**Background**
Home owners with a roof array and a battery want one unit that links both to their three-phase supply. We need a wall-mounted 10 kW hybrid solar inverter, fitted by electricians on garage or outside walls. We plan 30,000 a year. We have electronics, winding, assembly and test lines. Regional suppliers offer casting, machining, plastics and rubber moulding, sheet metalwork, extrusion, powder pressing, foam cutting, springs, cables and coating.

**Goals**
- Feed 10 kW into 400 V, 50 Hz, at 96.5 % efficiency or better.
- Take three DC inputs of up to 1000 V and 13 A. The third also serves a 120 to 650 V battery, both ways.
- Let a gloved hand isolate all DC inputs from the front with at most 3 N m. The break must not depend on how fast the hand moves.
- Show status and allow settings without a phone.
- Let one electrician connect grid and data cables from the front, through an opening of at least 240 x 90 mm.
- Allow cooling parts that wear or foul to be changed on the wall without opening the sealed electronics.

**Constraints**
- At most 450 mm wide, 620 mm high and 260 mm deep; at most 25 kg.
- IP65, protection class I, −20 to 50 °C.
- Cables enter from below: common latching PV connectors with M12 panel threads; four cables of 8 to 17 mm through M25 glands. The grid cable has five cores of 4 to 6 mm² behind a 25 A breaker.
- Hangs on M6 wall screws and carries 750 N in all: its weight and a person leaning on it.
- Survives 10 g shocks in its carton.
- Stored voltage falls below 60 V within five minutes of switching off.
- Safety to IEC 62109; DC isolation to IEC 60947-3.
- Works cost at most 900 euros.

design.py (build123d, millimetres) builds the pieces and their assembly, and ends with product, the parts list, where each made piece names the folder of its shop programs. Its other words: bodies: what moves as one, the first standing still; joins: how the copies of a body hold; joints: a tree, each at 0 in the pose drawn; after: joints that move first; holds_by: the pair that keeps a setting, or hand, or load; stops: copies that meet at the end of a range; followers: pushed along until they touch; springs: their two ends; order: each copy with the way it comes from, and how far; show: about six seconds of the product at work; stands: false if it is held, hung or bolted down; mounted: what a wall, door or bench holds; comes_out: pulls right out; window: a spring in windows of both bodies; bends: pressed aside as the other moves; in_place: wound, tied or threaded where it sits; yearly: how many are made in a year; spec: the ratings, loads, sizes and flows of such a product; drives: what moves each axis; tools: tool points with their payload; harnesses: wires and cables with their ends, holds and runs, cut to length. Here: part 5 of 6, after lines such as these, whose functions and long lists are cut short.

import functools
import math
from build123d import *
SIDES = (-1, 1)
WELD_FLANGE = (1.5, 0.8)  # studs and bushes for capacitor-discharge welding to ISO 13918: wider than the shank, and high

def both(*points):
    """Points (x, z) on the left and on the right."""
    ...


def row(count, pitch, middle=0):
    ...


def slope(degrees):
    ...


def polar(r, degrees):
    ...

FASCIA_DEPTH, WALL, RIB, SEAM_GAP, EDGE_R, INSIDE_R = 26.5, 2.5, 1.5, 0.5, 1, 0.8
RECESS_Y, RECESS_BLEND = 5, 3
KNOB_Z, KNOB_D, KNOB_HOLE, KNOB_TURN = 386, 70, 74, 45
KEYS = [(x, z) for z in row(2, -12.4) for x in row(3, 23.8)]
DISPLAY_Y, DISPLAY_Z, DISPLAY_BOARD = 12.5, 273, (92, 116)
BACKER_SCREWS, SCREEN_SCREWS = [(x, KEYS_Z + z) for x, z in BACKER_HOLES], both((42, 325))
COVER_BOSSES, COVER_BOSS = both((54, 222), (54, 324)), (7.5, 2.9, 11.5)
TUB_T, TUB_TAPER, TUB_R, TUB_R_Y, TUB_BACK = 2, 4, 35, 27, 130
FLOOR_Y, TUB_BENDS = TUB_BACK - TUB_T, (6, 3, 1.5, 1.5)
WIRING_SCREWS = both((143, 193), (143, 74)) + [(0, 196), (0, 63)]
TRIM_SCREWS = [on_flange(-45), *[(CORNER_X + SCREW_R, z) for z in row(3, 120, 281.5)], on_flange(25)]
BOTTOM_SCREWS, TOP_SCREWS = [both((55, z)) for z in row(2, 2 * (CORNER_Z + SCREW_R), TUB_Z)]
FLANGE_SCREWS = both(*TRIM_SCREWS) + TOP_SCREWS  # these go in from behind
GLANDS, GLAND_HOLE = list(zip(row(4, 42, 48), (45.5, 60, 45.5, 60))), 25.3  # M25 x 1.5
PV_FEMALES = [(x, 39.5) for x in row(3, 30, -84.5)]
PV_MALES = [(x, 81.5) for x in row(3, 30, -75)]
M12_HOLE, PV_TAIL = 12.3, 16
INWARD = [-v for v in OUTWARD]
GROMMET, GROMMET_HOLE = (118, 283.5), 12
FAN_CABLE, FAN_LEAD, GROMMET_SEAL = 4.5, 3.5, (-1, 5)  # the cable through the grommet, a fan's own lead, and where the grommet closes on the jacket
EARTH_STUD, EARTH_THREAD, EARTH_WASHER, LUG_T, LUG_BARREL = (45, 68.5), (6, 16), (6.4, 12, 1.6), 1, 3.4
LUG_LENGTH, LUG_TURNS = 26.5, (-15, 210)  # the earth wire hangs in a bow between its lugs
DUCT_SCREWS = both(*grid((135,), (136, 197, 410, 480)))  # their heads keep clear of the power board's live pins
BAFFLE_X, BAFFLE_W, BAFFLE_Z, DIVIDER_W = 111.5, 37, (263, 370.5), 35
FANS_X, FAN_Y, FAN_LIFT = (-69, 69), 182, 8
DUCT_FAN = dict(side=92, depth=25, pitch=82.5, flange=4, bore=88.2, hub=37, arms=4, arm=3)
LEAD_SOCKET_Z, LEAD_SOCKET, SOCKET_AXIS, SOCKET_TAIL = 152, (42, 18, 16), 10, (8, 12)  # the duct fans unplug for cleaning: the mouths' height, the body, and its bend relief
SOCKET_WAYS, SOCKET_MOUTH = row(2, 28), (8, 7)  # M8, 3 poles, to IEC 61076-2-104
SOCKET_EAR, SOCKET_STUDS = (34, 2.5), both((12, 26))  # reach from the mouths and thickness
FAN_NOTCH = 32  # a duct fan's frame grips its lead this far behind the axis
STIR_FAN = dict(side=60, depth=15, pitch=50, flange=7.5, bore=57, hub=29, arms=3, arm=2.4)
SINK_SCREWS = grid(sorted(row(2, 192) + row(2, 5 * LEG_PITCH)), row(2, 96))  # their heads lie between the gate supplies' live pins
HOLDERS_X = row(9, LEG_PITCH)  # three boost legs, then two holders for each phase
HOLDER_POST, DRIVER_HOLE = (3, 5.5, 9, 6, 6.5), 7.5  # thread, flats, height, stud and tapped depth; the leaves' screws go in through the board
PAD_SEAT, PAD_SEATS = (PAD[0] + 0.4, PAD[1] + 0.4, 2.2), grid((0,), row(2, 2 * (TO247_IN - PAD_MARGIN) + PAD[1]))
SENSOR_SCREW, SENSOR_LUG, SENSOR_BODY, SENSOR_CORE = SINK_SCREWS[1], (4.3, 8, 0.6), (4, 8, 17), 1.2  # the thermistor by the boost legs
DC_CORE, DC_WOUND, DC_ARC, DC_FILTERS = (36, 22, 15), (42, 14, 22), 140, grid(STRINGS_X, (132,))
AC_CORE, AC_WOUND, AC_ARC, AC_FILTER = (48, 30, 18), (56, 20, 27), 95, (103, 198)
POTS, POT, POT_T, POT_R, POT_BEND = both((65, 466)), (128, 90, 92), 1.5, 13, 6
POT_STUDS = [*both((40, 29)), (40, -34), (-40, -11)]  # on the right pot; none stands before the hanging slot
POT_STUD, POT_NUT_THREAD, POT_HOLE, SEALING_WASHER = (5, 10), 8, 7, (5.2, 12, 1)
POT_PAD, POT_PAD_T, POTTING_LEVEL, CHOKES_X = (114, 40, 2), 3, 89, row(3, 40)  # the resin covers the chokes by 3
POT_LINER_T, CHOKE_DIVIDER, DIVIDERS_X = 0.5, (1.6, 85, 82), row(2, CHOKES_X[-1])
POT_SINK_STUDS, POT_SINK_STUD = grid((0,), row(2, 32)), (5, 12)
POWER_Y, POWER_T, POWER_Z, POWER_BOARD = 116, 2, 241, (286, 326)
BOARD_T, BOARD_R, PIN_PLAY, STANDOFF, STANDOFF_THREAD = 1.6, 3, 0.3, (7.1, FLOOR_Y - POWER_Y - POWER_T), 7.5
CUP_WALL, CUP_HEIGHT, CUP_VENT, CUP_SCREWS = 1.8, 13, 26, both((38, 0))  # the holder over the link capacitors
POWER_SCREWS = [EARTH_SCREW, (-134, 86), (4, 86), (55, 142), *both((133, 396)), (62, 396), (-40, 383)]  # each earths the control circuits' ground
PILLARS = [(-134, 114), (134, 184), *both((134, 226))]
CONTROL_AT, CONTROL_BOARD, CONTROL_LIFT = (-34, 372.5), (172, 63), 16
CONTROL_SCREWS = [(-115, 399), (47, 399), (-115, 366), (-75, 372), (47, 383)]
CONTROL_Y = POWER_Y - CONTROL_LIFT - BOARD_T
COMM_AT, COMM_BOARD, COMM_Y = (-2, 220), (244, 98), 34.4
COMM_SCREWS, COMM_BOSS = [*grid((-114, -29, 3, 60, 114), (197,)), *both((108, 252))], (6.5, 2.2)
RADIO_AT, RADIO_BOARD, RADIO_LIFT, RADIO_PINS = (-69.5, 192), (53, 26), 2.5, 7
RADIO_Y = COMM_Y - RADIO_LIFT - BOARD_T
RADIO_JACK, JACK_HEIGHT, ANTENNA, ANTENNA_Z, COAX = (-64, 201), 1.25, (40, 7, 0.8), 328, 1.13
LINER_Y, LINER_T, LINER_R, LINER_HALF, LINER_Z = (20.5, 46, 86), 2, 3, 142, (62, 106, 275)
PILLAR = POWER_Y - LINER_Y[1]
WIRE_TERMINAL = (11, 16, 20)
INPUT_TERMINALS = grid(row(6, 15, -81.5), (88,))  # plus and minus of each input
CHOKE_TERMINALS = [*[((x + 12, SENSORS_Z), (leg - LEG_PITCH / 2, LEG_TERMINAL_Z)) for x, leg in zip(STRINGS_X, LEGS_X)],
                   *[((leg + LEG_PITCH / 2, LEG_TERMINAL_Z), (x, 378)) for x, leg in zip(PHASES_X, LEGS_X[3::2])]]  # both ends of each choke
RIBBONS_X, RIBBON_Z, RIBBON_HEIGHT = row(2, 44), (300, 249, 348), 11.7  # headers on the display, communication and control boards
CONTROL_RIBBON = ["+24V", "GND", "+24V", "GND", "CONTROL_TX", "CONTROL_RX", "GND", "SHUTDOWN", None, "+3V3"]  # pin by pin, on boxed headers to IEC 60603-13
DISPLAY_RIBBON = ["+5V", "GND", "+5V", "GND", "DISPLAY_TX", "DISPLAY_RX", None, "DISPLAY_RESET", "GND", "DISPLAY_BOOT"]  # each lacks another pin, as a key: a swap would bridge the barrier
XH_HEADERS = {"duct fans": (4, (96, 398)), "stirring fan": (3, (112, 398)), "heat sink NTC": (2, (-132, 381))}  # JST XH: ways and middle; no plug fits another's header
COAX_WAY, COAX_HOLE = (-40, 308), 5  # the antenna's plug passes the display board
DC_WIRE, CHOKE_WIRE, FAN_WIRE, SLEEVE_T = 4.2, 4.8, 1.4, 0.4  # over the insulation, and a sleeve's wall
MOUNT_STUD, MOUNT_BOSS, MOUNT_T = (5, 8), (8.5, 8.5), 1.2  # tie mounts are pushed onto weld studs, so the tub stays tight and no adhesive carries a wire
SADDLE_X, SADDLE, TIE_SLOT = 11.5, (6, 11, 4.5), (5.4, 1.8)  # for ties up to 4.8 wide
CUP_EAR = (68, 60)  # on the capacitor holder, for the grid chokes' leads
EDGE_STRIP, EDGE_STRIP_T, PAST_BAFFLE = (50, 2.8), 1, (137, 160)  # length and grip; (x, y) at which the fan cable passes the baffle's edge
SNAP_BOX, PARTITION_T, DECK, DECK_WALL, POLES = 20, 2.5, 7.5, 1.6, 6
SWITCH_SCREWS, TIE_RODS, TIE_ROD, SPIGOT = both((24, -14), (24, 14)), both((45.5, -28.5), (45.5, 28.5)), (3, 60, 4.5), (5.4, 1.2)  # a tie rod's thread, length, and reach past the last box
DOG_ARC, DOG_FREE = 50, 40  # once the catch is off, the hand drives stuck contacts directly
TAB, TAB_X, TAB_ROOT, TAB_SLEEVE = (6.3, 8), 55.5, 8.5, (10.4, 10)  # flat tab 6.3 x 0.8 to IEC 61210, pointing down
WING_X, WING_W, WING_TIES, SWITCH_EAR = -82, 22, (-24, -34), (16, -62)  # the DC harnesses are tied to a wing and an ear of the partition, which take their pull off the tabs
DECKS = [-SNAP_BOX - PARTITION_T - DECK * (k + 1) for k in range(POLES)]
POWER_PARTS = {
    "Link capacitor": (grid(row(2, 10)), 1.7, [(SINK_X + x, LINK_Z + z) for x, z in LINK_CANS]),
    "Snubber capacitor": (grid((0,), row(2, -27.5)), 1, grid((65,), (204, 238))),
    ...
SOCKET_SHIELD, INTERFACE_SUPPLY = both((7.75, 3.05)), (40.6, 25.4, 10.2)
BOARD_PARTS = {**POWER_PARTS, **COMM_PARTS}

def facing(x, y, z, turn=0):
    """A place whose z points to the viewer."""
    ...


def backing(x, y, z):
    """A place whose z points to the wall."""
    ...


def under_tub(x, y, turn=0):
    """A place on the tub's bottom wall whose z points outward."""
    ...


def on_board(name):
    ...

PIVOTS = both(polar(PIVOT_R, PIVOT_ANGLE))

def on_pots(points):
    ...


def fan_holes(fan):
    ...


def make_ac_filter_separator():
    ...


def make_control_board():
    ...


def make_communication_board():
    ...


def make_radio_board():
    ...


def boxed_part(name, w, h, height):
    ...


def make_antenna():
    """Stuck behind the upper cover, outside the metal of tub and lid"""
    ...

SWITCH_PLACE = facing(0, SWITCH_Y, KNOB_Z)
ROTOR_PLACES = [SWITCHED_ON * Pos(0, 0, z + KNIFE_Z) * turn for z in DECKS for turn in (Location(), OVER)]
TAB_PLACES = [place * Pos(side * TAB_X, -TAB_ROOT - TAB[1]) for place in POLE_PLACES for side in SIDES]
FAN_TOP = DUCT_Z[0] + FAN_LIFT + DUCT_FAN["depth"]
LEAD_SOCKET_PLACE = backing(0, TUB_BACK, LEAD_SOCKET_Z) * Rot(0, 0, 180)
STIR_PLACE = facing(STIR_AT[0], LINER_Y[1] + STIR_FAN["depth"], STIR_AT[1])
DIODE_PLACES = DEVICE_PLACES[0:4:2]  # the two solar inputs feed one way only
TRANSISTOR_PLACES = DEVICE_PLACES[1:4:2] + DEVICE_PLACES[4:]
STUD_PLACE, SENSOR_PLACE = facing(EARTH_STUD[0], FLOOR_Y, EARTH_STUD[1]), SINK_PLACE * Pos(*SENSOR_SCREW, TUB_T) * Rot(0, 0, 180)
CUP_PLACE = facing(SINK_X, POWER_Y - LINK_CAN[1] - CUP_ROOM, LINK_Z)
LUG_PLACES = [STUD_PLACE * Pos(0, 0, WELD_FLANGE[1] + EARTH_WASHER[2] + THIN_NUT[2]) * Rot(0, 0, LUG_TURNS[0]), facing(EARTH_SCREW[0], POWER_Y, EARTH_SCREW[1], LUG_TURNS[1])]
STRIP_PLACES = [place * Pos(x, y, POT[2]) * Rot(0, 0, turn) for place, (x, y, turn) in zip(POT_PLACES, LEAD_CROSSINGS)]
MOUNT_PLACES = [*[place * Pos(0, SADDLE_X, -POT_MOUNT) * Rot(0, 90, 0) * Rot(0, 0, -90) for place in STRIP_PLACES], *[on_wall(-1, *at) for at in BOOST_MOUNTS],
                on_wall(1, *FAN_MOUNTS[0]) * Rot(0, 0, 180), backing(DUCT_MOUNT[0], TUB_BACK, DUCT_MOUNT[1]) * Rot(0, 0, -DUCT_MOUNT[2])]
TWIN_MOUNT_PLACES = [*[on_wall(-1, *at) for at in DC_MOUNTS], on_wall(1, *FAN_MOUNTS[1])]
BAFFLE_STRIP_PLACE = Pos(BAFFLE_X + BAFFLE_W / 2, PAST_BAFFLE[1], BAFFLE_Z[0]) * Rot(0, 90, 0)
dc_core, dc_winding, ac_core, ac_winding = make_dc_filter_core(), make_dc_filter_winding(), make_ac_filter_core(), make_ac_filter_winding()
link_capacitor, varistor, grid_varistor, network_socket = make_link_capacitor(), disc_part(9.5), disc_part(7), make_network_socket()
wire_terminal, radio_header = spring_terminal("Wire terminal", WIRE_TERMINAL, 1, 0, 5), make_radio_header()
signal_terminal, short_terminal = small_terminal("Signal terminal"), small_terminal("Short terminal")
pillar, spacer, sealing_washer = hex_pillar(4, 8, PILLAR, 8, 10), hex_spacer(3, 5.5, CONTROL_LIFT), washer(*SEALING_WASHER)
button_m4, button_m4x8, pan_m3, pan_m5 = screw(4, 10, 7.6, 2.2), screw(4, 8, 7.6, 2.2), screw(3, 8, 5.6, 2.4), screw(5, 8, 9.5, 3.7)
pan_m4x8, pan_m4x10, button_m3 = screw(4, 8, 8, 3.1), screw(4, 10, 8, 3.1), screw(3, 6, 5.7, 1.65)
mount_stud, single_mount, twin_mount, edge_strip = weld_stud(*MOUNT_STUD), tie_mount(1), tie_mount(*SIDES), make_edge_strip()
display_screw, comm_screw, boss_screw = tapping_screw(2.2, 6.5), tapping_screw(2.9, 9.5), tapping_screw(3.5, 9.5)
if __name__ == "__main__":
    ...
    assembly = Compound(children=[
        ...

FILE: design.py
        on_board("AC filter winding")[0] * Pos(0, 0, AC_WOUND[2] / 2) * make_ac_filter_separator(),  # AC filter separator-1
        *[place * Pos(0, 0, AC_WOUND[2] / 2) * ac_winding for place in on_board("AC filter winding")],  # AC filter winding
        *[facing(x, POWER_Y, z) * spacer for x, z in CONTROL_SCREWS],  # Spacer
        *[backing(x, POWER_Y + POWER_T, z) * pan_m3 for x, z in CONTROL_SCREWS],  # Spacer screw
        facing(CONTROL_AT[0], CONTROL_Y + BOARD_T, CONTROL_AT[1]) * make_control_board(),  # Control board-1
        *[facing(x, CONTROL_Y, z) * pan_m3 for x, z in CONTROL_SCREWS],  # Control screw
        *[facing(x, POWER_Y, z) * pillar for x, z in PILLARS],  # Pillar
        *[facing(x, LINER_Y[1] - LINER_T, z) * pan_m4x10 for x, z in PILLARS],  # Liner screw
        facing(COMM_AT[0], COMM_Y + BOARD_T, COMM_AT[1]) * make_communication_board(),  # Communication board-1
        *[place * network_socket for place in on_board("Network socket")],  # Network socket
        *[place * signal_terminal for place in on_board("Signal terminal")],  # Signal terminal
        *[place * short_terminal for place in on_board("Short terminal")],  # Short terminal
        on_board("Interface supply")[0] * boxed_part("Interface supply", *INTERFACE_SUPPLY),  # Interface supply-1
        *[place * radio_header for place in on_board("Radio header")],  # Radio header
        facing(RADIO_AT[0], RADIO_Y + BOARD_T, RADIO_AT[1]) * make_radio_board(),  # Radio board-1
        backing(0, RECESS_Y + WALL, ANTENNA_Z) * make_antenna(),  # Antenna-1
        *[facing(x, COMM_Y, z) * comm_screw for x, z in COMM_SCREWS],  # Communication screw
        *[place * mount_stud for place in MOUNT_PLACES + TWIN_MOUNT_PLACES],  # Mount stud
        *[place * single_mount for place in MOUNT_PLACES],  # Tie mount
        *[place * twin_mount for place in TWIN_MOUNT_PLACES],  # Twin tie mount
        *[place * edge_strip for place in STRIP_PLACES],  # Edge strip
        BAFFLE_STRIP_PLACE * edge_strip,  # Baffle strip-1
    ])


# The product
COUNTS = {
    **{name: len(places) for name, (*_, places) in BOARD_PARTS.items()},
    **{name: len(places) for places, names in (
        (FLANGE_SCREWS, ["Lid nut"]), (WIRING_SCREWS, ["Wiring nut", "Wiring spacer", "Wiring washer", "Wiring screw"]), (both(*TRIM_SCREWS), ["Trim screw", "Trim sleeve"]),
        (TOP_SCREWS, ["Top screw"]), (BOTTOM_SCREWS, ["Tub nut", "Bottom screw"]),
        (SIDES, ["Insert", "Cover screw", "Transformer core"]), (CUP_SCREWS, ["Capacitor screw"]), (COVER_BOSSES, ["Boss screw"]),
        (KEYS, ["Key", "Key pill"]), (SCREEN_SCREWS, ["Display screw"]), (BACKER_SCREWS, ["Backer screw"]),
        (SWITCH_SCREWS, ["Switch screw", "Switch spacer", "Switch insert"]), (TIE_RODS, ["Tie rod", "Tie nut", "Tie insert"]), (PIVOTS, ["Catch", "Catch pin"]),
        (DECKS, ["Contact box"]), (ROTOR_PLACES, ["Rotor half", "Contact bridge"]), (TAB_PLACES, ["Fixed contact"]),
        (GLANDS, ["Gland body", "Gland seal", "Gland ring", "Gland cap", "Gland plug", "Gland locknut"]),
        (PV_FEMALES, ["PV female"]), (PV_MALES, ["PV male"]), (PV_FEMALES + PV_MALES, ["PV locknut"]),
        (DUCT_SCREWS, ["Duct nut", "Duct washer", "Duct screw"]), (FANS_X, ["Fan grille", "Duct fan frame", "Duct fan rotor"]), (SOCKET_STUDS, ["Socket stud", "Socket nut"]),
        (fan_holes(DUCT_FAN) * len(FANS_X), ["Fan screw"]), (fan_holes(STIR_FAN), ["Shelf screw"]),
        (SINK_SCREWS, ["Sink screw"]), (PAD_SEATS, ["Ceramic pad"]), (TRANSISTOR_PLACES, ["Transistor"]), (DIODE_PLACES, ["Boost diode"]),
        (HOLDERS_X, ["Holder", "Holder post", "Holder spring", "Holder screw"]),
        (POTS, ["Choke pot", "Pot pad", "Pot liner", "Potting", "Pot sink"]), (DIVIDERS_X * len(POTS), ["Choke divider"]), (POT_SINK_STUDS * len(POTS), ["Pot sink stud", "Pot sink nut"]),
        (CHOKES_X * len(POTS), ["Choke core", "Choke winding"]), (on_pots(POT_STUDS), ["Pot stud", "Pot washer", "Pot nut"]),
        (POWER_SCREWS + PILLARS, ["Board standoff"]), (POWER_SCREWS[1:], ["Board screw"]), (DC_FILTERS, ["DC filter core", "DC filter separator"]),
        (MOUNT_PLACES, ["Tie mount"]), (TWIN_MOUNT_PLACES, ["Twin tie mount"]), (MOUNT_PLACES + TWIN_MOUNT_PLACES, ["Mount stud"]), (STRIP_PLACES, ["Edge strip"]),
        (CONTROL_SCREWS, ["Spacer", "Spacer screw", "Control screw"]), (PILLARS, ["Pillar", "Liner screw"]), (COMM_SCREWS, ["Communication screw"]),
    ) for name in names},
}
GREY, GREEN, TUB_PAINT = "#5f686f plastic", "#a0d21e plastic", "#414140 paint"
FRONT, BACK, UP, DOWN, LEFT, RIGHT = [0, -1, 0], [0, 1, 0], [0, 0, 1], [0, 0, -1], [-1, 0, 0], [1, 0, 0]
GLAND = "flat-capped cable gland M25 x 1.5, cable 8 to 17 mm, nylon, IP68"
DISPLAY = "graphic LCD module 2.5 inch, 3.3 V 0.3 W, with backlight"
FAN_92 = "axial fan with brushless hub motor, 92 x 92 x 25, 24 V 3 W, 92 m3/h, IP65, its lead with a moulded M8 plug"
FAN_60 = "axial fan with brushless hub motor, 60 x 60 x 15, 12 V 1.6 W, 28 m3/h, its sleeved leads with a JST XH plug"
STAINLESS = {"material": "stainless steel 304", "finish": "stainless steel"}

SCREW_OUT, COVER_AWAY, LID_AWAY = 15 * 360, 200, 160
COVER_FREE, LID_FREE = [{f"{name} screw {k + 1}": SCREW_OUT for k in range(count)} for name, count in (("cover", 2), ("wiring", len(WIRING_SCREWS)))]
COVER_OFF = {**COVER_FREE, "lower cover": COVER_AWAY}


def copies(*names):
    return [f"{name}-{k + 1}" for name in names for k in range(COUNTS.get(name, 1))]


def made(folder, material, finish, **more):
    return {"folder": folder, "material": material, "finish": finish, **more}


def bought(name, material, finish, grams, *threads):
    return {"bought": name, "material": material, "finish": finish, "grams": grams, **({"threads": list(threads)} if threads else {})}


def thread(male, d, pitch, z0, z1, at=(0, 0)):
    return {"male": male, "d": d, "pitch": pitch, "from": [*at, z0], "to": [*at, z1]}


def joined(how, host, *names):
    """Each copy of the names joined to its share of the host's copies."""
    hosts = copies(host)
    return [[copy, hosts[k * len(hosts) // len(copies(name))], how] for name in names for k, copy in enumerate(copies(name))]


def put(way, travel, *names):
    """A step of the order; a name without a number stands for all its copies."""
    items = [item for name in names for item in ([name] if name[0] == "@" or name[-1].isdigit() else copies(name))]
    return {"put": items, "from": list(way), "travel": travel}


def group(name, first, *steps):
    return {"group": name, "steps": [{"put": [first]}, *steps]}


def wound(kind, k):
    core = f"{kind} core-{k}"
    coils = [{"put": [coil], "in_place": "wound"} for coil, host, _ in joined("glue", f"{kind} core", f"{kind} winding") if host == core]
    return group(f"{kind} {k}", core, *[put(FRONT, 30, f"{kind} separator-{k}")] * (len(coils) > 1), *coils)


def of_pole(k, name):
    return copies(name)[2 * k:2 * k + 2]


def pole(k):
    """The rotor is closed round its bridges, takes the knives in its slot, and goes into its box."""
    (upper, lower), (second, first) = of_pole(k, "Rotor half"), of_pole(k, "Contact bridge")
    rotor = group(f"rotor {k + 1}", lower, *[put(FRONT, 10, name) for name in (first, second, upper)], *[put(way, 20, knife) for way, knife in zip((LEFT, RIGHT), of_pole(k, "Fixed contact"))])
    return group(f"pole {k + 1}", f"Contact box-{k + 1}", rotor, put(FRONT, 15, f"@rotor {k + 1}"))


def spot(place, *at):
    return tuple((place * Pos(*at)).position)


def switched(angle):
    """The hand winds the spring, and the contacts snap after it."""
    release = DOG_FREE if angle else KNOB_TURN - DOG_FREE
    return [{"move": {"DC switch": release}, "seconds": 0.5}, {"move": {"contacts": angle, "DC switch": angle}, "seconds": 0.1}]


# Harnesses. In a run, a number is the free length to the next end or hold, and a point is where the fitter leads it.
MOUNTS = dict(zip(copies("Tie mount", "Twin tie mount"), MOUNT_PLACES + TWIN_MOUNT_PLACES))
STUD_OF = dict(zip(MOUNTS, copies("Mount stud")))
POT_TIES, TUB_MOUNTS = list(MOUNTS)[:len(POTS)], list(MOUNTS)[len(POTS):]
*BOOST_TIES, WALL_TIE, DUCT_TIE = copies("Tie mount")[len(POTS):]
*DC_TIES, FAN_TIE = copies("Twin tie mount")
DC_POLES = [(string, sign, colour) for sign, colour in (("P", "red"), ("N", "black")) for string in (1, 2, 3)]  # deck by deck from the lid
DC_KIND, CHOKE_KIND = "4 mm2 cross-linked 1000 V", "4 mm2 silicone 1000 V"  # tinned and fine-stranded, for 125 C and 180 C; each is printed with its net at both ends
LID_LIFTED = {"after": "Boss screw-1"}  # done while the finished front rests on a fixture, 100 above the tub
STRING_AMPS, PHASE_AMPS, FAN_AMPS, SIGNAL_AMPS = 13, 16, 0.13, 0.005


def heading(place, *way):
    return list((place * Pos(*way)).position - place.position)


def along_stud(copy, mount):
    """The step that brings a stud or its mount to the tub."""
    way = heading(MOUNTS[mount], 0, 0, 15)
    return {"put": [copy], "path": [way] if mount == DUCT_TIE else [way, [0, -120, 0]]}


def sleeved(wire, count):
    """The radius of a bundle in its sleeve."""
    return 0.6 * wire * math.sqrt(count) + SLEEVE_T


def in_sleeve(*via):
    """Silicone-coated glass sleeving, 4 kV and 180 C: it takes the chafing, and is a second insulation between power and control wiring."""
    return {"via": list(via), "cover": "sleeve"}


def tied(mount, r, side=1):
    """A tie of heat-stabilised PA66, 125 C, round a bundle of that radius and a mount's saddle."""
    return {"tie": mount, "at": spot(MOUNTS[mount], side * SADDLE_X, 0, SADDLE[2] + r), "along": heading(MOUNTS[mount], 0, 1, 0)}


def plugged(board_name, ref, **more):
    return {"board": f"{board_name} board-1", "ref": ref, **more}


def in_terminal(at):
    """An insulated ferrule, pushed into the spring terminal that stands there."""
    k = POWER_PARTS["Wire terminal"][2].index(at)
    return {"on": f"Wire terminal-{k + 1}", "by": "ferrule", "at": (at[0], POWER_Y - WIRE_TERMINAL[2], at[1] - WIRE_TERMINAL[1] / 5), "out": FRONT, "amps": 32, "mm2": 4}


def switch_tabs(side):
    """Fully insulated, self-locking receptacles 6.3 x 0.8 for 4 to 6 mm2, on the left (-1) or right (1) tabs."""
    tabs = list(zip(copies("Fixed contact"), TAB_PLACES))[side > 0::2]
    return {f"deck {k + 1}": {"on": tab, "by": "spade 6.3", "at": spot(place, 0, 0, 0), "out": DOWN, "row": RIGHT, "amps": 24} for k, (tab, place) in enumerate(tabs)}


def on_partition(at, side, along):
    """A DC harness, tied in front of the partition (1) or behind it (-1)."""
    return {"tie": "Partition-1", "at": spot(SWITCH_PLACE, *at, side * (PARTITION_T / 2 + sleeved(DC_WIRE, POLES)) - SNAP_BOX - PARTITION_T / 2), "along": along, **LID_LIFTED}


def dc_holds(side):
    low, high = [tied(mount, sleeved(DC_WIRE, POLES), side) for mount in DC_TIES]
    return {"low": low, "high": high, "wing": on_partition((WING_X, WING_TIES[side < 0]), side, DOWN)}


def service_loop(holds):
    """An arch from the wall to the wing; it lets the lid lift by 100 with the disconnector on it."""
    (left, far, _), (right, near, z) = holds["high"]["at"], holds["wing"]["at"]
    r = (right - left) / 2
    return [(left + r + polar(r, angle)[0], near + (far - near) * angle / 300, z + 10 + polar(r, angle)[1]) for angle in (180, 135, 90, 45)]


def string_harness():
    """From the DC connectors, into which its crimped contacts click, up the left wall and under the disconnector to the right tabs"""
    holds, tabs = dc_holds(1), switch_tabs(1)
    connectors = {f"string {string}{sign}": {"on": "Tub-1", "drawn": copy, "by": "MC4", "at": spot(under_tub(*at), 0, 0, -PV_TAIL), "out": INWARD, "fitted_in_place": True,
                                             "keyed": "socket contacts on red wires, pins on black ones, and the string's number on each"}
                  for (string, sign, _), copy, at in zip(DC_POLES, copies("PV female", "PV male"), PV_FEMALES + PV_MALES)}
    return {"name": "Strings", "after": "Control screw-1", "ends": {**connectors, **tabs},
            "holds": {**holds, "foot": {"at": (-112, 57, 132), "along": (1, 0, -1)}, "ear": on_partition(SWITCH_EAR, -1, RIGHT)},
            "runs": [*[["foot", length, (end["at"][0] - 3, 55, 98), name] for (name, end), length in zip(connectors.items(), (78, 84, 104, 78, 92, 114))],
                     in_sleeve("foot", 73, "low", 76, "high", 220, *service_loop(holds), "wing", 124, (WING_X + 11, 35, 334), (-42, 38, 322), "ear"),
                     *[["ear", length, (TAB_X - 6, end["at"][1] - 2 * k, 333), name] for k, ((name, end), length) in enumerate(zip(tabs.items(), (62, 62, 65, 69, 74, 83)))]],
            "wires": [[f"STRING{string}_{sign}", f"{start}.1", f"{end}.1", f"{DC_KIND} {colour}", STRING_AMPS] for (string, sign, colour), start, end in zip(DC_POLES, connectors, tabs)]}


def input_harness():
    """From the disconnector's left tabs down the left wall, behind the strings, to the input terminals"""
    holds, tabs = dc_holds(-1), switch_tabs(-1)
    terminals = {f"input {string}{sign}": in_terminal(at) for (string, sign, _), at in zip(DC_POLES, INPUT_TERMINALS[::2] + INPUT_TERMINALS[1::2])}
    return {"name": "Inputs", "after": "Control screw-1", "ends": {**terminals, **tabs},
            "holds": {**holds, "foot": {"at": (-112, 75, 136), "along": (1, 0, -1)}},
            "runs": [*[["foot", length, (end["at"][0] - 2, 75, 102), name] for (name, end), length in zip(terminals.items(), (63, 68, 90, 63, 78, 104))],
                     in_sleeve("foot", 69, "low", 76, "high", 218, *service_loop(holds), "wing"),
                     *[["wing", length, ((WING_X - TAB_X) / 2, (holds["wing"]["at"][1] + end["at"][1]) / 2, 332 - k), name]
                       for k, ((name, end), length) in enumerate(zip(tabs.items(), (64, 65, 68, 73, 80, 89)))]],
            "wires": [[f"PV{string}_{sign}", f"{start}.1", f"{end}.1", f"{DC_KIND} {colour}", STRING_AMPS] for (string, sign, colour), start, end in zip(DC_POLES, tabs, terminals)]}


def choke_ends(pot, names, lanes=(0, 0, 0), rises=(45, 45, 45)):
    """Each choke's two leads are crimped to its winding inside the resin, and leave it aslant; the names are those of their terminals."""
    (x, z), crossing, ends = POTS[pot], STRIP_PLACES[pot], {}
    for k, (shift, lane, rise, terminals) in enumerate(zip(CHOKES_X, lanes, rises, CHOKE_TERMINALS[pot * len(CHOKES_X):]), 1):
        ends[f"choke {k}"] = {"on": f"Potting-{pot + 1}", "by": "lead", "at": (x + shift, FLOOR_Y - POTTING_LEVEL + 1, z + lane),
                              "out": heading(crossing, 1, 0, slope(rise)), "row": heading(crossing, 0, 1, 0), "pitch": CHOKE_WIRE}
        ends |= {f"{name} {k}": in_terminal(at) for name, at in zip(names, terminals)}
    return ends


def boost_leads():
    """Over the left pot's outer rim and down the wall, behind all that lifts off with the lid"""
    (inputs, legs), (rim, _, middle), lanes = zip(*CHOKE_TERMINALS[:3]), STRIP_PLACES[0].position, (0, -16, 16)
    return {"name": "Boost chokes", "after": "Control screw-1", "ends": choke_ends(0, ("input", "leg"), lanes, (45, 25, 20)),
            "holds": {"pot": tied(POT_TIES[0], sleeved(CHOKE_WIRE, 6)), "high": tied(BOOST_TIES[0], sleeved(CHOKE_WIRE, 6)), "low": tied(BOOST_TIES[1], sleeved(CHOKE_WIRE, 3)),
                      "foot": {"at": (-126, 79, 191), "along": (10, -3, -6)}},
            "runs": [*[in_sleeve(f"choke {k}", length, *[(rim + 30, 28, middle + lane)] * (k > 1), (rim, 27, middle + lane / 2), "pot") for k, lane, length in zip((1, 2, 3), lanes, (73, 105, 143))],
                     in_sleeve("pot", 132, (rim - 15, 86, middle - 28), "high", 118, "low", 53, "foot"),
                     *[["high", length, (-136, 81, 323 - 4 * k), (x - 10, 76, z - 8 - 3 * k), f"leg {k + 1}"] for k, ((x, z), length) in enumerate(zip(legs, (72, 94, 122)))],
                     *[["foot", length, *[(x - 16, 75 - 3 * k, z - 4)] * (k > 0), f"input {k + 1}"] for k, ((x, z), length) in enumerate(zip(inputs, (44, 95, 144)))]],
            "wires": [[f"PV{k}_{net}", f"choke {k}.{pin}", f"{end} {k}.1", f"{CHOKE_KIND} {colour}", STRING_AMPS]
                      for k in (1, 2, 3) for pin, net, end, colour in ((1, "SENSED", "input", "red"), (2, "NODE", "leg", "white"))]}


def grid_leads():
    """Over the right pot's lower rim; three go on between two ties, which keep them out of the disconnector's way, to the bridge"""
    legs, (lane, _, rim) = [leg for leg, _ in CHOKE_TERMINALS[3:]], STRIP_PLACES[1].position
    ear = spot(CUP_PLACE, *CUP_EAR, -CUP_HEIGHT - sleeved(CHOKE_WIRE, 3))
    return {"name": "Grid chokes", "after": "Control screw-1", "ends": choke_ends(1, ("leg", "filter")),
            "holds": {"pot": tied(POT_TIES[1], sleeved(CHOKE_WIRE, 6)), "ear": {"tie": "Capacitor holder-1", "at": ear, "along": LEFT, "after": "Liner screw-1"}},
            "runs": [*[in_sleeve(f"choke {k}", length, (x, 27, rim + 10), "pot") for k, (x, length) in enumerate(zip(row(3, 15, lane - 3), (104, 86, 91)), 1)],
                     *[["pot", length, f"filter {k}"] for k, length in enumerate((59, 71, 84), 1)],
                     in_sleeve("pot", 147, (72, 76, 384), (69, 72, 322), "ear", 108, (0, 83, 297), (legs[0][0] + 8, 77, 314), "leg 1"),
                     ["ear", 70, (20, 76, 300), (legs[1][0], 76, 316), "leg 2"], ["ear", 74, (32, 78, 306), (legs[2][0] - 10, 77, 322), "leg 3"]],
            "wires": [[f"L{k}_{net}", f"choke {k}.{pin}", f"{end} {k}.1", f"{CHOKE_KIND} {colour}", PHASE_AMPS]
                      for k, colour in enumerate(("brown", "black", "grey"), 1) for pin, net, end in ((1, "NODE", "leg"), (2, "SMOOTH", "filter"))]}


def earth_wire():
    """From the grid terminal's earth way, by the board's earth pad, to the tub's stud"""
    ends = {name: {"on": host, "drawn": lug, "by": ring, "at": spot(place, LUG_LENGTH, 0, LUG_BARREL), "out": heading(place, 1, 0, 0)}
            for (name, host, lug, ring), place in zip((("stud", "Earth stud-1", "Earth lug-1", "ring M6"), ("board", "Power board-1", "Board lug-1", "ring M4")), LUG_PLACES)}
    return {"name": "Earth", "after": "Earth lug-1", "ends": ends, "runs": [["board", 44, "stud"]], "wires": [["PE", "board.1", "stud.1", "6 mm2 cross-linked green-yellow"]]}


def fan_cable():
    """From the twin socket up past the baffle and through the grommet, so that water runs away from it; inside, its cores pass under the guard and up the right wall."""
    (x, z), (w, h, _), r, (_, header) = GROMMET, LEAD_SOCKET, sleeved(FAN_WIRE, 4), XH_HEADERS["duct fans"]
    cores = (("DUCT_RETURN", "blue", 2 * FAN_AMPS), ("+24V", "brown", 2 * FAN_AMPS), ("TACHO1", "black", SIGNAL_AMPS), ("TACHO2", "white", SIGNAL_AMPS))
    return {"name": "Fan cable", "after": "Socket nut-1",
            "ends": {"socket": {"on": "Lead socket-1", "by": "mould", "at": spot(LEAD_SOCKET_PLACE, -w / 2 - SOCKET_TAIL[1], h / 2, SOCKET_AXIS), "out": RIGHT},
                     "jacket": {"on": "Grommet-1", "by": "strip", "at": (x, TUB_BACK + GROMMET_SEAL[0], z), "along": FRONT},
                     "board": plugged("Power", "J22", fitted_in_place=True, after="Board screw-1")},
            "holds": {"duct": tied(DUCT_TIE, FAN_CABLE / 2), "grommet": {"by": "Grommet-1", "at": (x, TUB_BACK + 3, z), "along": FRONT},
                      "guard": {"at": (x + 14, FLOOR_Y - 3.5, z), "along": RIGHT}, "low": tied(WALL_TIE, r), "high": tied(FAN_TIE, r, -1)},
            "runs": [["socket", 100, "duct", 110, (132, 147, 240), (*PAST_BAFFLE, BAFFLE_Z[0]), (128, 156, z - 6), "grommet", 4, "jacket", 18, "guard"],
                     in_sleeve("guard", 57, (149, 116, z + 2), "low", 55, "high", 93, (138, 96, header[1] + 9), (header[0] + 14, 93, header[1] + 7), "board")],
            "cables": [{"kind": "4x0.25 PUR cable", "d": FAN_CABLE, "from": "socket", "to": "jacket", "cores": [[net, str(k), str(k), colour, amps] for k, (net, colour, amps) in enumerate(cores, 1)]}],
            "wires": [[net, f"jacket.{k}", f"board.{k}", f"0.25 mm2 {colour}", amps] for k, (net, colour, amps) in enumerate(cores, 1)]}


def duct_fan_lead(k):
    """Its slack stands in an S between the two fans' frames, and lets a fan hang below the duct while a hand undoes the plug"""
    side = SIDES[k]
    cores = (("+24V", "1", "brown", FAN_AMPS), ("DUCT_RETURN", "3", "blue", FAN_AMPS), (f"TACHO{k + 1}", "4", "black", SIGNAL_AMPS))
    return {"name": f"Duct fan {k + 1}", "after": "Cover screw-1",
            "ends": {"fan": {"on": f"Duct fan frame-{k + 1}", "by": "lead", "at": (FANS_X[k] - side * DUCT_FAN["side"] / 2, FAN_Y + FAN_NOTCH, FAN_TOP - DUCT_FAN["flange"] / 2), "out": (-side, 0, 3)},
                     "plug": {"on": "Lead socket-1", "by": "M8 3", "at": (SOCKET_WAYS[k], TUB_BACK + SOCKET_AXIS, LEAD_SOCKET_Z), "out": DOWN, "row": RIGHT,
                              "keyed": "each fan takes the mouth on its own side; both carry the same supply"}},
            "runs": [["plug", 120, (side * 14, 148, 102), (side * 14, 164, 98), (side * 14, 180, 111), (side * 14, 198, 122), (side * 17, 210, 116), "fan"]],
            "cables": [{"kind": "3x0.14 PUR cable", "d": FAN_LEAD, "from": "plug", "to": "fan", "cores": [[net, pin, pin, colour, amps] for net, pin, colour, amps in cores]}]}


def stirring_fan_lead():
    """From the end of a strut to the right wall, and round the grid chokes' terminals"""
    half, (_, header) = STIR_FAN["side"] / 2, XH_HEADERS["stirring fan"]
    wires = (("STIR_RETURN", "black", FAN_AMPS), ("+12V", "red", FAN_AMPS), ("TACHO3", "yellow", SIGNAL_AMPS))
    return {"name": "Stirring fan", "after": "Liner screw-1",
            "ends": {"fan": {"on": "Stirring fan frame-1", "by": "lead", "at": spot(STIR_PLACE, half, half * slope(30), STIR_FAN["arm"]), "out": RIGHT, "row": UP, "pitch": FAN_WIRE},
                     "board": plugged("Power", "J23")},
            "holds": {"wall": tied(FAN_TIE, sleeved(FAN_WIRE, 3))},
            "runs": [in_sleeve("fan", 61, "wall", 72, (138, 81, header[1]), "board")],
            "wires": [[net, f"fan.{k}", f"board.{k}", f"AWG24 {colour}", amps] for k, (net, colour, amps) in enumerate(wires, 1)]}


def sensor_lead():
    """From the thermistor round the power board's left edge"""
    (x, y, z), lane, (_, header) = spot(SENSOR_PLACE, SENSOR_BODY[2], 0, (SENSOR_BODY[0] + SENSOR_LUG[2]) / 2), -POWER_BOARD[0] / 2 - 5, XH_HEADERS["heat sink NTC"]
    return {"name": "Sink sensor", "after": "Board screw-1",
            "ends": {"sensor": {"on": "Sink sensor-1", "by": "lead", "at": (x, y, z), "out": LEFT, "row": UP, "pitch": SENSOR_CORE}, "board": plugged("Power", "J24")},
            "runs": [in_sleeve("sensor", 54, (lane, POWER_Y, z + 4), (lane + 2, 105, header[1] - 6), (header[0] - 6, 100, header[1] - 1), "board")],
            "wires": [[net, f"sensor.{k}", f"board.{k}", "AWG26 PTFE white", SIGNAL_AMPS] for k, net in enumerate(("T_SINK", "GND"), 1)]}


def ribbon_plug(board_name, ref, way, nets):
    return plugged(board_name, ref, exit=way, keyed=f"polarised, with hole {nets.index(None) + 1} blocked where its header has no pin")


def ribbon(start, end, nets, amps, renamed=False):
    """Pin to pin, with the red core on the left; the supply's cores share its current, and so do the ground's."""
    cores = [[f"{net}>STAGE_{net.lstrip('+')}" if renamed else net, str(k), str(k), "grey" if k > 1 else "red", amps / nets.count(net) if net in nets[:2] else SIGNAL_AMPS]
             for k, net in enumerate(nets, 1) if net]
    return {"kind": f"ribbon {len(nets)}-way", "from": start, "to": end, "cores": cores}


def control_ribbon():
    """Folded to pass between the grid chokes' leads and the strings, and through the liner's notch"""
    x, top, step, (far, lane, near) = RIBBONS_X[1], RIBBON_Z[2] - 12, LINER_Z[2] + 6, (CONTROL_Y - RIBBON_HEIGHT, 62, COMM_Y - RIBBON_HEIGHT)
    return {"name": "Control ribbon", "after": "Communication screw-1",
            "ends": {"control": ribbon_plug("Control", "J2", DOWN, CONTROL_RIBBON), "interfaces": ribbon_plug("Communication", "J10", UP, CONTROL_RIBBON)},
            "runs": [{"via": ["control", 145, (x, far, top), (x, lane + 8, top), (x, lane, top - 24), (x, lane, step), (x, near, step), "interfaces"], "dressed": True}],
            "cables": [ribbon("control", "interfaces", CONTROL_RIBBON, 0.7, renamed=True)]}


def display_ribbon():
    """Its loop hangs above the link capacitors, and lets the lid lift by 100"""
    x, low = RIBBONS_X[0], LINER_Z[2] + 4
    return {"name": "Display ribbon", "after": "Communication screw-1",
            "ends": {"interfaces": ribbon_plug("Communication", "J9", UP, DISPLAY_RIBBON), "display": ribbon_plug("Display", "J1", DOWN, DISPLAY_RIBBON)},
            "runs": [["interfaces", 128, (x, 24, low - 6), (x, 34, low), (x, 62, low), (x, 69, low + 6), (x, 62, low + 12), (x, 34, low + 10), "display"]],
            "cables": [ribbon("interfaces", "display", DISPLAY_RIBBON, 0.3)]}


def antenna_lead():
    """Through the display board, taped to its back, and in a loose bow under the lid to the radio board; the bow lets the lid lift by 100"""
    (x, z), y, free = COAX_WAY, RECESS_Y + WALL + ANTENNA[2] + COAX / 2, LINER_Y[0] + 5
    return {"name": "Antenna", "after": "Display screw-1",
            "ends": {"antenna": {"on": "Antenna-1", "by": "lead", "at": (-ANTENNA[0] / 2, y, ANTENNA_Z), "out": LEFT},
                     "radio": {"on": "Radio board-1", "ref": "J3", "by": "U.FL", "at": (RADIO_JACK[0], RADIO_Y - JACK_HEIGHT, RADIO_JACK[1]), "out": FRONT, "exit": UP, **LID_LIFTED}},
            "holds": {"display": {"by": "tape", "on": "Display board-1", "at": (x, DISPLAY_Y + BOARD_T + COAX / 2, z - 18), "along": DOWN},
                      "interfaces": {"by": "tape", "on": "Communication board-1", "at": (RADIO_JACK[0], COMM_Y - COAX / 2, RADIO_JACK[1] + 26), "along": DOWN, **LID_LIFTED}},
            "runs": [["antenna", 54, (x + 4, y, z + 15), (x, y + 1, z + 5), (x, DISPLAY_Y + BOARD_T / 2, z), "display",
                      148, (x - 2, free - 2, 274), (x - 20, free, 265), (x - 60, free, 255), (x - 40, free + 1, 244), "interfaces", 26, "radio"]],
            "cables": [{"kind": "coax", "d": COAX, "from": "antenna", "to": "radio"}]}


product = {
    "name": "Hybrid solar inverter, 10 kW, three-phase",
    "yearly": 30000,
    "pieces": {
        "Upper cover": made("upper_cover", "PC-ABS V0", GREY),  # all outer pieces of this blend are of its light-stabilised grade
        "Lower cover": made("lower_cover", "PC-ABS V0", GREY),
        "Left trim": made("left_trim", "ASA", GREEN),
        "Right trim": made("right_trim", "ASA", GREEN),
        "Left rail": made("left_rail", "ASA", GREY),
        "Right rail": made("right_rail", "ASA", GREY),
        "Apron": made("apron", "PC-ABS V0", GREY),
        "Knob": made("knob", "PA6-GF30", GREY),
        "Bezel": made("bezel", "PC-ABS V0", "#161616 plastic"),
        "Window": made("window", "PC", "#363636 plastic"),  # smoked
        "Fault light bar": made("light_bar", "PC", "#cfd0cf plastic"),
        "Run light bar": made("light_bar", "PC", "#c3e278 plastic"),
        "Key": made("key", "PC-ABS V0", "#303032 plastic"),
        "Keymat": made("keymat", "silicone", "black rubber"),
        "Keypad backer": made("keypad_backer", "aluminium 5052-H32", "black paint"),
        "Tub": made("tub", "aluminium 5052-H32", TUB_PAINT),  # tub and pots are annealed between draws, so their floors end softer than this temper; the tub is masked from paint where metal parts are screwed to it
        "Inner lid": made("inner_lid", "aluminium 5052-H32", "aluminium"),
        "Wiring lid": made("wiring_lid", "aluminium 5052-H32", "aluminium"),
        "Tub gasket": made("tub_gasket", "foam", "black rubber"),  # all gaskets are closed-cell EPDM, drawn at their free thickness
        "Wiring gasket": made("wiring_gasket", "foam", "black rubber"),
        "Display gasket": made("display_gasket", "foam", "black rubber"),
        "Sink gasket": made("sink_gasket", "foam", "black rubber"),
        "Switch gasket": made("switch_gasket", "foam", "black rubber"),
        "Keypad gasket": made("keypad_gasket", "foam", "black rubber"),
        "Snap box": made("snap_box", "PA6-GF30 V0", "dark grey plastic"),
        "Switch shaft": made("switch_shaft", "stainless steel 304", "stainless steel"),
        "Loading disc": made("loading_disc", "PBT-GF30 V0", "#c83c28 plastic"),
        "Indexing disc": made("indexing_disc", "PBT-GF30 V0", "white plastic"),
        "Snap spring": made("snap_spring", "spring steel", "blackened steel"),
        "Catch": made("catch", "acetal (POM)", "black plastic"),
        "Catch spring": made("catch_spring", "stainless steel 304", "stainless steel"),
        "Partition": made("partition", "PA6-GF30 V0", "light grey plastic"),
        "Contact box": made("contact_box", "PA6-GF30 V0", "light grey plastic"),
        "Rotor half": made("rotor_half", "PBT-GF30 V0", "white plastic"),
        "Switch rod": made("switch_rod", "PA6-GF30 V0", "black plastic"),
        "Fixed contact": made("fixed_contact", "brass C260", "silver"),
        "Contact bridge": made("contact_bridge", "beryllium copper", "silver", flexible=True),  # mill-hardened spring strip
        "Liner": made("liner", "PC-ABS V0", "black plastic"),
        "Rear duct": made("rear_duct", "galvanised steel DX51D", "zinc steel"),
        "Wall bracket": made("wall_bracket", "galvanised steel DX51D", "zinc steel"),
        "Fan grille": made("fan_grille", "PC-ABS V0", "#454543 plastic"),
        "Heat sink": made("heat_sink", "aluminium 6063-T6", "aluminium"),
        "Holder": made("holder", "PBT-GF30 V0", "white plastic"),
        "Holder spring": made("holder_spring", "stainless spring steel 301", "stainless steel"),
        "Lead guard": made("lead_guard", "PC-ABS V0", "black plastic"),
        "Pot sink": made("pot_sink", "aluminium 6063-T6", "aluminium"),
        "Pot liner": made("pot_liner", "insulation winding", "#e8e0c0 plastic"),
        "Choke divider": made("choke_divider", "GPO-3 laminate", "#a83228 plastic"),
        "Choke pot": made("choke_pot", "aluminium 5052-H32", "aluminium"),
        "Pot pad": made("pot_pad", "silicone", "grey rubber"),  # pad and potting are filled to conduct heat
        "Potting": made("potting", "cast polyurethane", "black plastic"),
        "Choke core": made("choke_core", "powder core iron", "dark grey plastic"),  # iron-silicon powder of permeability 60
        "Choke winding": made("choke_winding", "copper winding", "copper"),
        "DC filter core": made("dc_filter_core", "ceramic ferrite MnZn", "dark grey plastic"),
        "DC filter winding": made("dc_filter_winding", "copper winding", "copper"),
        "AC filter core": made("ac_filter_core", "ceramic ferrite MnZn", "dark grey plastic"),
        "AC filter winding": made("ac_filter_winding", "copper winding", "copper"),
        "DC filter separator": made("dc_filter_separator", "PBT-GF30 V0", "white plastic"),
        "AC filter separator": made("ac_filter_separator", "PBT-GF30 V0", "white plastic"),
        "Transformer core": made("transformer_core", "ceramic ferrite MnZn", "dark grey plastic"),
        "Primary winding": made("primary_winding", "copper winding", "copper"),
        "Secondary winding": made("secondary_winding", "copper winding", "copper"),
        "Bias winding": made("bias_winding", "copper winding", "copper"),
        "Interlayer tape": made("interlayer_tape", "insulation winding", "#d2b43c plastic"),
        "Layer tape": made("layer_tape", "insulation winding", "#d2b43c plastic"),
        "Outer tape": made("outer_tape", "insulation winding", "#d2b43c plastic"),
        "Capacitor holder": made("capacitor_holder", "PC-ABS V0", "#e8e4d4 plastic"),
        "Power board": made("power_board", "FR4", "#1c6b3a plastic"),
        "Control board": made("control_board", "FR4", "#1c6b3a plastic"),
        "Communication board": made("communication_board", "FR4", "black plastic"),
        "Radio board": made("radio_board", "FR4", "#1f9a24 plastic"),
        "Display board": made("display_board", "FR4", "#1c6b3a plastic"),

        "Display frame": bought(DISPLAY, "PC", "#161616 plastic", 12),
        "Display glass": bought(DISPLAY, "glass", "#3a3a3a plastic", 8),
        "Duct fan frame": bought(FAN_92, "pbt, glass-filled", "black plastic", 49.9),
        "Duct fan rotor": bought(FAN_92, "pbt, glass-filled, on a steel ring magnet", "dark grey plastic", 34.4),
        "Lead socket": bought("twin socket M8, 3 poles each, 30 V 3 A, IP67, moulded onto a PUR cable 4 x 0.25", "TPU", "black plastic", 18),
        "Stirring fan frame": bought(FAN_60, "pbt, glass-filled", "black plastic", 24.4),
        "Stirring fan rotor": bought(FAN_60, "pbt, glass-filled, on a steel ring magnet", "dark grey plastic", 16.8),
        "Gland body": bought(GLAND, "pa6", "#454543 plastic", 9.9, thread(True, 25, 1.5, 1, -9)),
        "Gland seal": bought(GLAND, "rubber", "black rubber", 2.9),
        "Gland ring": bought(GLAND, "rubber", "black rubber", 0.3),
        "Gland cap": bought(GLAND, "pa6", "#454543 plastic", 6.2),
        "Gland locknut": bought(GLAND, "pa6", "#454543 plastic", 2.8, thread(False, 25, 1.5, -2, -8)),
        "Gland plug": bought("blanking pin 17 mm for a cable gland", "pa6", "#454543 plastic", 2),
        "PV female": bought("PV panel connector, female, M12, 1000 V 30 A, with sealing ring", "PA6-GF30 V0", "black plastic", 9, thread(True, 12, 1.5, 0, -11)),
        "PV male": bought("PV panel connector, male, M12, 1000 V 30 A, with sealing ring", "PA6-GF30 V0", "black plastic", 10, thread(True, 12, 1.5, 0, -11)),
        **dict.fromkeys(("PV locknut", "Vent locknut"), bought("locknut M12 x 1.5, nylon", "pa6", "black plastic", 0.6, thread(False, 12, 1.5, -2, -6))),
        "Vent": bought("membrane vent M12 x 1.5, IP68, with sealing ring", "pa6", "black plastic", 2, thread(True, 12, 1.5, 0, -8)),
        "Grommet": bought("sealing grommet for a 4.5 mm cable, 12 mm hole, 2 mm panel, IP67", "rubber EPDM", "black rubber", 1.2),
        "Transistor": bought("IGBT with diode, 1200 V 40 A, TO-247, 11 W lost", "epoxy on copper", "black plastic", 6),
        "Boost diode": bought("SiC Schottky diode, 1200 V 20 A, TO-247, 9 W lost", "epoxy on copper", "black plastic", 6),
        "Holder post": bought("hexagon standoff M3 x 9 + 6, male-female, steel, 5.5 across flats", "free-cutting steel 11SMnPb30", "zinc steel", 1.8,
                              thread(True, 3, 0.5, 0, -HOLDER_POST[3]), thread(False, 3, 0.5, HOLDER_POST[2], HOLDER_POST[2] - HOLDER_POST[4])),
        "Key pill": bought("conductive carbon pill 3 x 0.5 for keymats, under 100 ohm", "silicone", "black rubber", 0.005),
        "Ceramic pad": bought("alumina insulating strip, laser-cut to 196 x 36 x 2, with thermal paste", "ceramic Al2O3", "white plastic", 54),
        "Link capacitor": bought("snap-in electrolytic capacitor 470 uF 550 V, 35 x 60", "aluminium", "black plastic", 78),
        "Input capacitor": bought("film capacitor 5 uF 1100 V, pitch 37.5", "PP", "light grey plastic", 34),
        "Filter capacitor": bought("film capacitor 4.7 uF 305 V AC, X2, pitch 27.5", "PP", "#3f8fd0 plastic", 23),
        "Snubber capacitor": bought("film capacitor 10 uF 630 V, pitch 27.5", "PP", "light grey plastic", 23),
        "Relay": bought("board relay 1 NO, 277 V 33 A, coil 12 V, gap 1.8", "PBT-GF30 V0", "black plastic", 23),
        "Current sensor": bought("Hall current sensor 25 A, 5 V, for boards", "PBT-GF30 V0", "#2458a8 plastic", 10),
        "Residual sensor": bought("residual current sensor 300 mA, 5 V, with four primary conductors", "PBT-GF30 V0", "black plastic", 55),
        "Precharge relay": bought("DC board relay 1 NO, double break with blow-out magnets, 1000 V DC 16 A, coil 12 V", "PBT-GF30 V0", "black plastic", 32),
        "Test relay": bought("reed relay 1 NO, switching 1000 V, 4 kV across the contact, coil 12 V", "PBT-GF30 V0", "#c83c28 plastic", 4),
        "Precharge resistor": bought("PTC inrush limiter 20 mm, 500 ohm, 1000 V DC, 240 J", "ceramic barium titanate", "grey plastic", 12),
        "Bleeder resistor": bought("metal oxide power resistor 15 k, 5 W, in an upright ceramic case 13 x 9 x 25, pitch 5", "ceramic steatite", "white plastic", 7),
        "Mains supply": bought("AC/DC module for boards, 230 V to 24 V 20 W, with its own fuse, 4 kV reinforced", "PBT-GF30 V0", "black plastic", 60),
        "Interface supply": bought("DC/DC module for boards, 24 V to 24 V 15 W, 5 kV reinforced, creepage 8", "PBT-GF30 V0", "black plastic", 24),
        "Line capacitor": bought("film capacitor 0.68 uF 305 V AC, X2, pitch 15", "PP", "#3f8fd0 plastic", 4),
        "Earth capacitor": bought("safety disc capacitor 10 nF, Y1, 500 V AC, 1500 V DC, 8 kV impulse", "ceramic in epoxy", "#2474c8 plastic", 3),
        "Earth arrester": bought("varistor disc 20 mm with a gas tube in series, 320 V AC", "ceramic ZnO varistor", "#2474c8 plastic", 11),
        "Varistor": bought("varistor disc 20 mm with its own thermal disconnector, 1200 V, for 1060 V DC", "ceramic ZnO varistor", "#2474c8 plastic", 13),
        "Grid varistor": bought("varistor disc 20 mm with its own thermal disconnector, 320 V AC", "ceramic ZnO varistor", "#2474c8 plastic", 7),
        "Transformer bobbin": bought("coil former ETD 29, lying, 12 tinned pins less 3 and 5", "PBT-GF30 V0", "black plastic", 5),
        "Sink sensor": bought("NTC thermistor 10 k in a ring lug for M4, insulated, with two sleeved PTFE leads and a JST XH plug", "copper, tinned", "tin", 1.5),
        "Wire terminal": bought("spring terminal block for boards, 1 way, 1000 V 32 A, 4 mm2", "PA6 V0", "grey plastic", 5),
        "Grid terminal": bought("spring terminal block for boards, 5 ways, pitch 9, 630 V 41 A, 6 mm2", "PA6 V0", "#8fa02c plastic", 38),
        "Signal terminal": bought("spring terminal block for boards, 5 ways, pitch 2.5, 24 V", "PA6 V0", "black plastic", 1.2),
        "Short terminal": bought("spring terminal block for boards, 3 ways, pitch 2.5, 24 V", "PA6 V0", "black plastic", 0.7),
        "Radio header": bought("board-to-board pin header, 1 x 7, pitch 2.54", "brass, tinned, in a moulded strip", "black plastic", 0.4),
        "Antenna": bought("self-adhesive antenna 2.4 GHz, 40 x 7, with a 1.13 coaxial lead and U.FL plug", "FR4", "black plastic", 1),
        "Network socket": bought("RJ45 socket, shielded, for boards", "brass", "nickel", 5),
        "Board header": bought("board-to-board header and socket, 2 x 30, pitch 2.54, 16 high", "PBT-GF30 V0", "black plastic", 11),
        "Tie mount": bought("push-on cable tie mount for a 5 mm fir-tree stud, one saddle, heat-stabilised", "PA6 V0", "white plastic", 0.8),
        "Twin tie mount": bought("push-on cable tie mount for a 5 mm fir-tree stud, two saddles, heat-stabilised", "PA6 V0", "white plastic", 1.1),
        **dict.fromkeys(("Edge strip", "Baffle strip"), bought("self-gripping edge protection clip for a 2 mm edge, 50 long, heat-stabilised", "PA6 V0", "black plastic", 0.5)),

        "Board lug": bought("bare ring lug for an M4 screw and 6 mm2 wire", "copper, tinned", "tin", 1.8),
        "Supply fuse": bought("leaded fuse 1 A 1000 V DC, for boards", "ceramic steatite", "white plastic", 3),
        "Stud lock washer": bought("spring lock washer M6, DIN 127 B, 6.1 x 11.8 x 1.6", "spring steel", "zinc steel", 0.8),
        "Board lock washer": bought("spring lock washer M4, DIN 127 B, 4.1 x 7.6 x 0.9", "spring steel", "zinc steel", 0.2),
        "Earth lug": bought("bare ring lug for an M6 stud and 6 mm2 wire", "copper, tinned", "tin", 2.1),
        "Board standoff": bought("tapped weld stud M4, 7.1 x 10, ISO 13918 IT, AlMg3", "aluminium", "aluminium", 0.9, thread(False, 4, 0.7, STANDOFF[1], STANDOFF[1] - STANDOFF_THREAD)),
        "Earth stud": bought("weld stud M6 x 16, ISO 13918 PT, AlMg3", "aluminium", "aluminium", 1.1, thread(True, 6, 1, WELD_FLANGE[1], EARTH_THREAD[1])),
        "Pot stud": bought("weld stud M5 x 10, ISO 13918 PT, AlMg3", "aluminium", "aluminium", 0.6, thread(True, 5, 0.8, WELD_FLANGE[1], POT_STUD[1])),
        "Pot sink stud": bought("weld stud M5 x 12, ISO 13918 PT, AlMg3", "aluminium", "aluminium", 0.7, thread(True, 5, 0.8, WELD_FLANGE[1], POT_SINK_STUD[1])),
        "Mount stud": bought("fir-tree weld stud 5 x 8 for push-on clips, AlMg3", "aluminium", "aluminium", 0.5),
        "Socket stud": bought("weld stud M5 x 8, ISO 13918 PT, AlMg3", "aluminium", "aluminium", 0.5, thread(True, 5, 0.8, WELD_FLANGE[1], MOUNT_STUD[1])),
        **dict.fromkeys(("Pot nut", "Pot sink nut", "Socket nut"), bought("flanged cap nut M5, flange 11.8", *STAINLESS.values(), 3, thread(False, 5, 0.8, 0, POT_NUT_THREAD))),
        "Spacer": bought("brass spacer M3 x 16, tapped through, 5.5 across flats", "brass", "brass", 2.8, *[thread(False, 3, 0.5, end, CONTROL_LIFT / 2) for end in (0, CONTROL_LIFT)]),
        "Pillar": bought("insulating hexagon standoff M4 x 70 + 8, male-female, polyamide with brass threads", "PA6-GF30", "white plastic", 7,
                         thread(True, 4, 0.7, 0, -8), thread(False, 4, 0.7, PILLAR, PILLAR - 10)),
        **dict.fromkeys(("Duct washer", "Pot washer"), bought("bonded sealing washer M5, 5.2 x 12 x 1", *STAINLESS.values(), 0.9)),
        "Trim sleeve": bought("compression limiter M4 x 2.5, bore 4.2, outside 5.5", *STAINLESS.values(), 0.2),
        "Wiring washer": bought("bonded sealing washer M4, 4.1 x 7.2 x 1, self-centring", *STAINLESS.values(), 0.2),
        **dict.fromkeys(("Wiring spacer", "Switch spacer"), bought("round spacer M4 x 2, bore 4.3, outside 7", *STAINLESS.values(), 0.4)),
        **{name: {"bought": size, **STAINLESS} for size, names in {
            "ISO7380 M4x10": ("Trim screw", "Cover screw", "Switch screw", "Wiring screw"), "ISO7380 M4x8": ("Top screw",), "ISO7045 M4x8": ("Bottom screw",),
            "ISO7045 M5x8": ("Duct screw",), "TAPPING 3.5x32": ("Fan screw",),
        }.items() for name in names},
        **{name: {"bought": size} for size, names in {
            "ISO7045 M3x8": ("Spacer screw", "Control screw"), "ISO7045 M4x8": ("Board screw",), "ISO7045 M4x10": ("Sink screw", "Liner screw", "Earth screw"),
            "ISO7380 M3x6": ("Holder screw",), "TAPPING 2.2x9.5": ("Backer screw",), "TAPPING 4.8x13": ("Shelf screw",),
            "TAPPING 2.2x6.5": ("Display screw",), "TAPPING 2.9x9.5": ("Communication screw", "Capacitor screw"), "TAPPING 3.5x9.5": ("Boss screw",),
            "CLINCH M4": ("Lid nut", "Wiring nut", "Tub nut"), "CLINCH M5": ("Duct nut",), "INSERT M4x8": ("Insert", "Switch insert"),
            "INSERT M3x6": ("Tie insert",), "ROD M3x60": ("Tie rod",), "ISO10511 M3": ("Tie nut",), "ISO2338 3x20": ("Catch pin",), "ORING 12x1.5": ("Shaft seal",),
            "ISO4032 M6": ("Earth nut",), "ISO4035 M6": ("Stud nut",), "ISO7089 M6": ("Earth washer",),
        }.items() for name in names},
    },
    "bodies": {
        "frame": ["Tub-1"],
        "knob": copies("Knob", "Switch shaft", "Loading disc"),
        "contacts": copies("Indexing disc", "Switch rod", "Rotor half", "Contact bridge"),
        **{f"catch {k}": [f"Catch-{k}"] for k in (1, 2)},
        **{f"key {k}": [f"Key-{k}"] for k in range(1, 7)},
        **{f"duct fan {k}": [f"Duct fan rotor-{k}"] for k in (1, 2)},
        "stirring fan": ["Stirring fan rotor-1"],
        "lower cover": ["Lower cover-1"],
        "wiring lid": copies("Wiring lid", "Wiring gasket", "Wiring spacer"),
        **{f"wiring screw {k}": [f"Wiring screw-{k}", f"Wiring washer-{k}"] for k in range(1, 7)},
        **{f"cover screw {k}": [f"Cover screw-{k}"] for k in (1, 2)},
    },
    "joins": [
        *joined("weld", "Tub", "Board standoff", "Earth stud", "Pot sink stud", "Socket stud"), *joined("weld", "Choke pot", "Pot stud"),  # by capacitor discharge, which leaves the sheet tight
        *[[STUD_OF[mount], "Tub-1", "weld"] for mount in TUB_MOUNTS], *[[STUD_OF[mount], pot, "weld"] for mount, pot in zip(POT_TIES, copies("Choke pot"))],
        *[[mount, stud, "press"] for mount, stud in STUD_OF.items()],  # pawls in the boss bite into the stud's ribs
        *joined("clamp", "Choke pot", "Edge strip"), *joined("clamp", "Rear duct", "Baffle strip"),
        *joined("press", "Tub", "Tub nut"),
        *joined("press", "Inner lid", "Lid nut", "Wiring nut"),
        *joined("press", "Rear duct", "Duct nut"),
        ["Insert-1", "Left trim-1", "press"], ["Insert-2", "Right trim-1", "press"],  # knurled, and set hot
        *joined("press", "Switch shaft", "Knob", "Loading disc"),  # the square carries the torque, and the upper cover traps the knob's flange
        *joined("press", "Snap box", "Switch insert", "Tie insert"),  # knurled, and set hot
        *[[*of_pole(k, "Rotor half"), "weld"] for k in range(POLES)],  # ultrasonic, at hubs and pegs
        *joined("weld", "Left trim", "Left rail"), *joined("weld", "Right trim", "Right rail"),  # ultrasonic, at the tenons
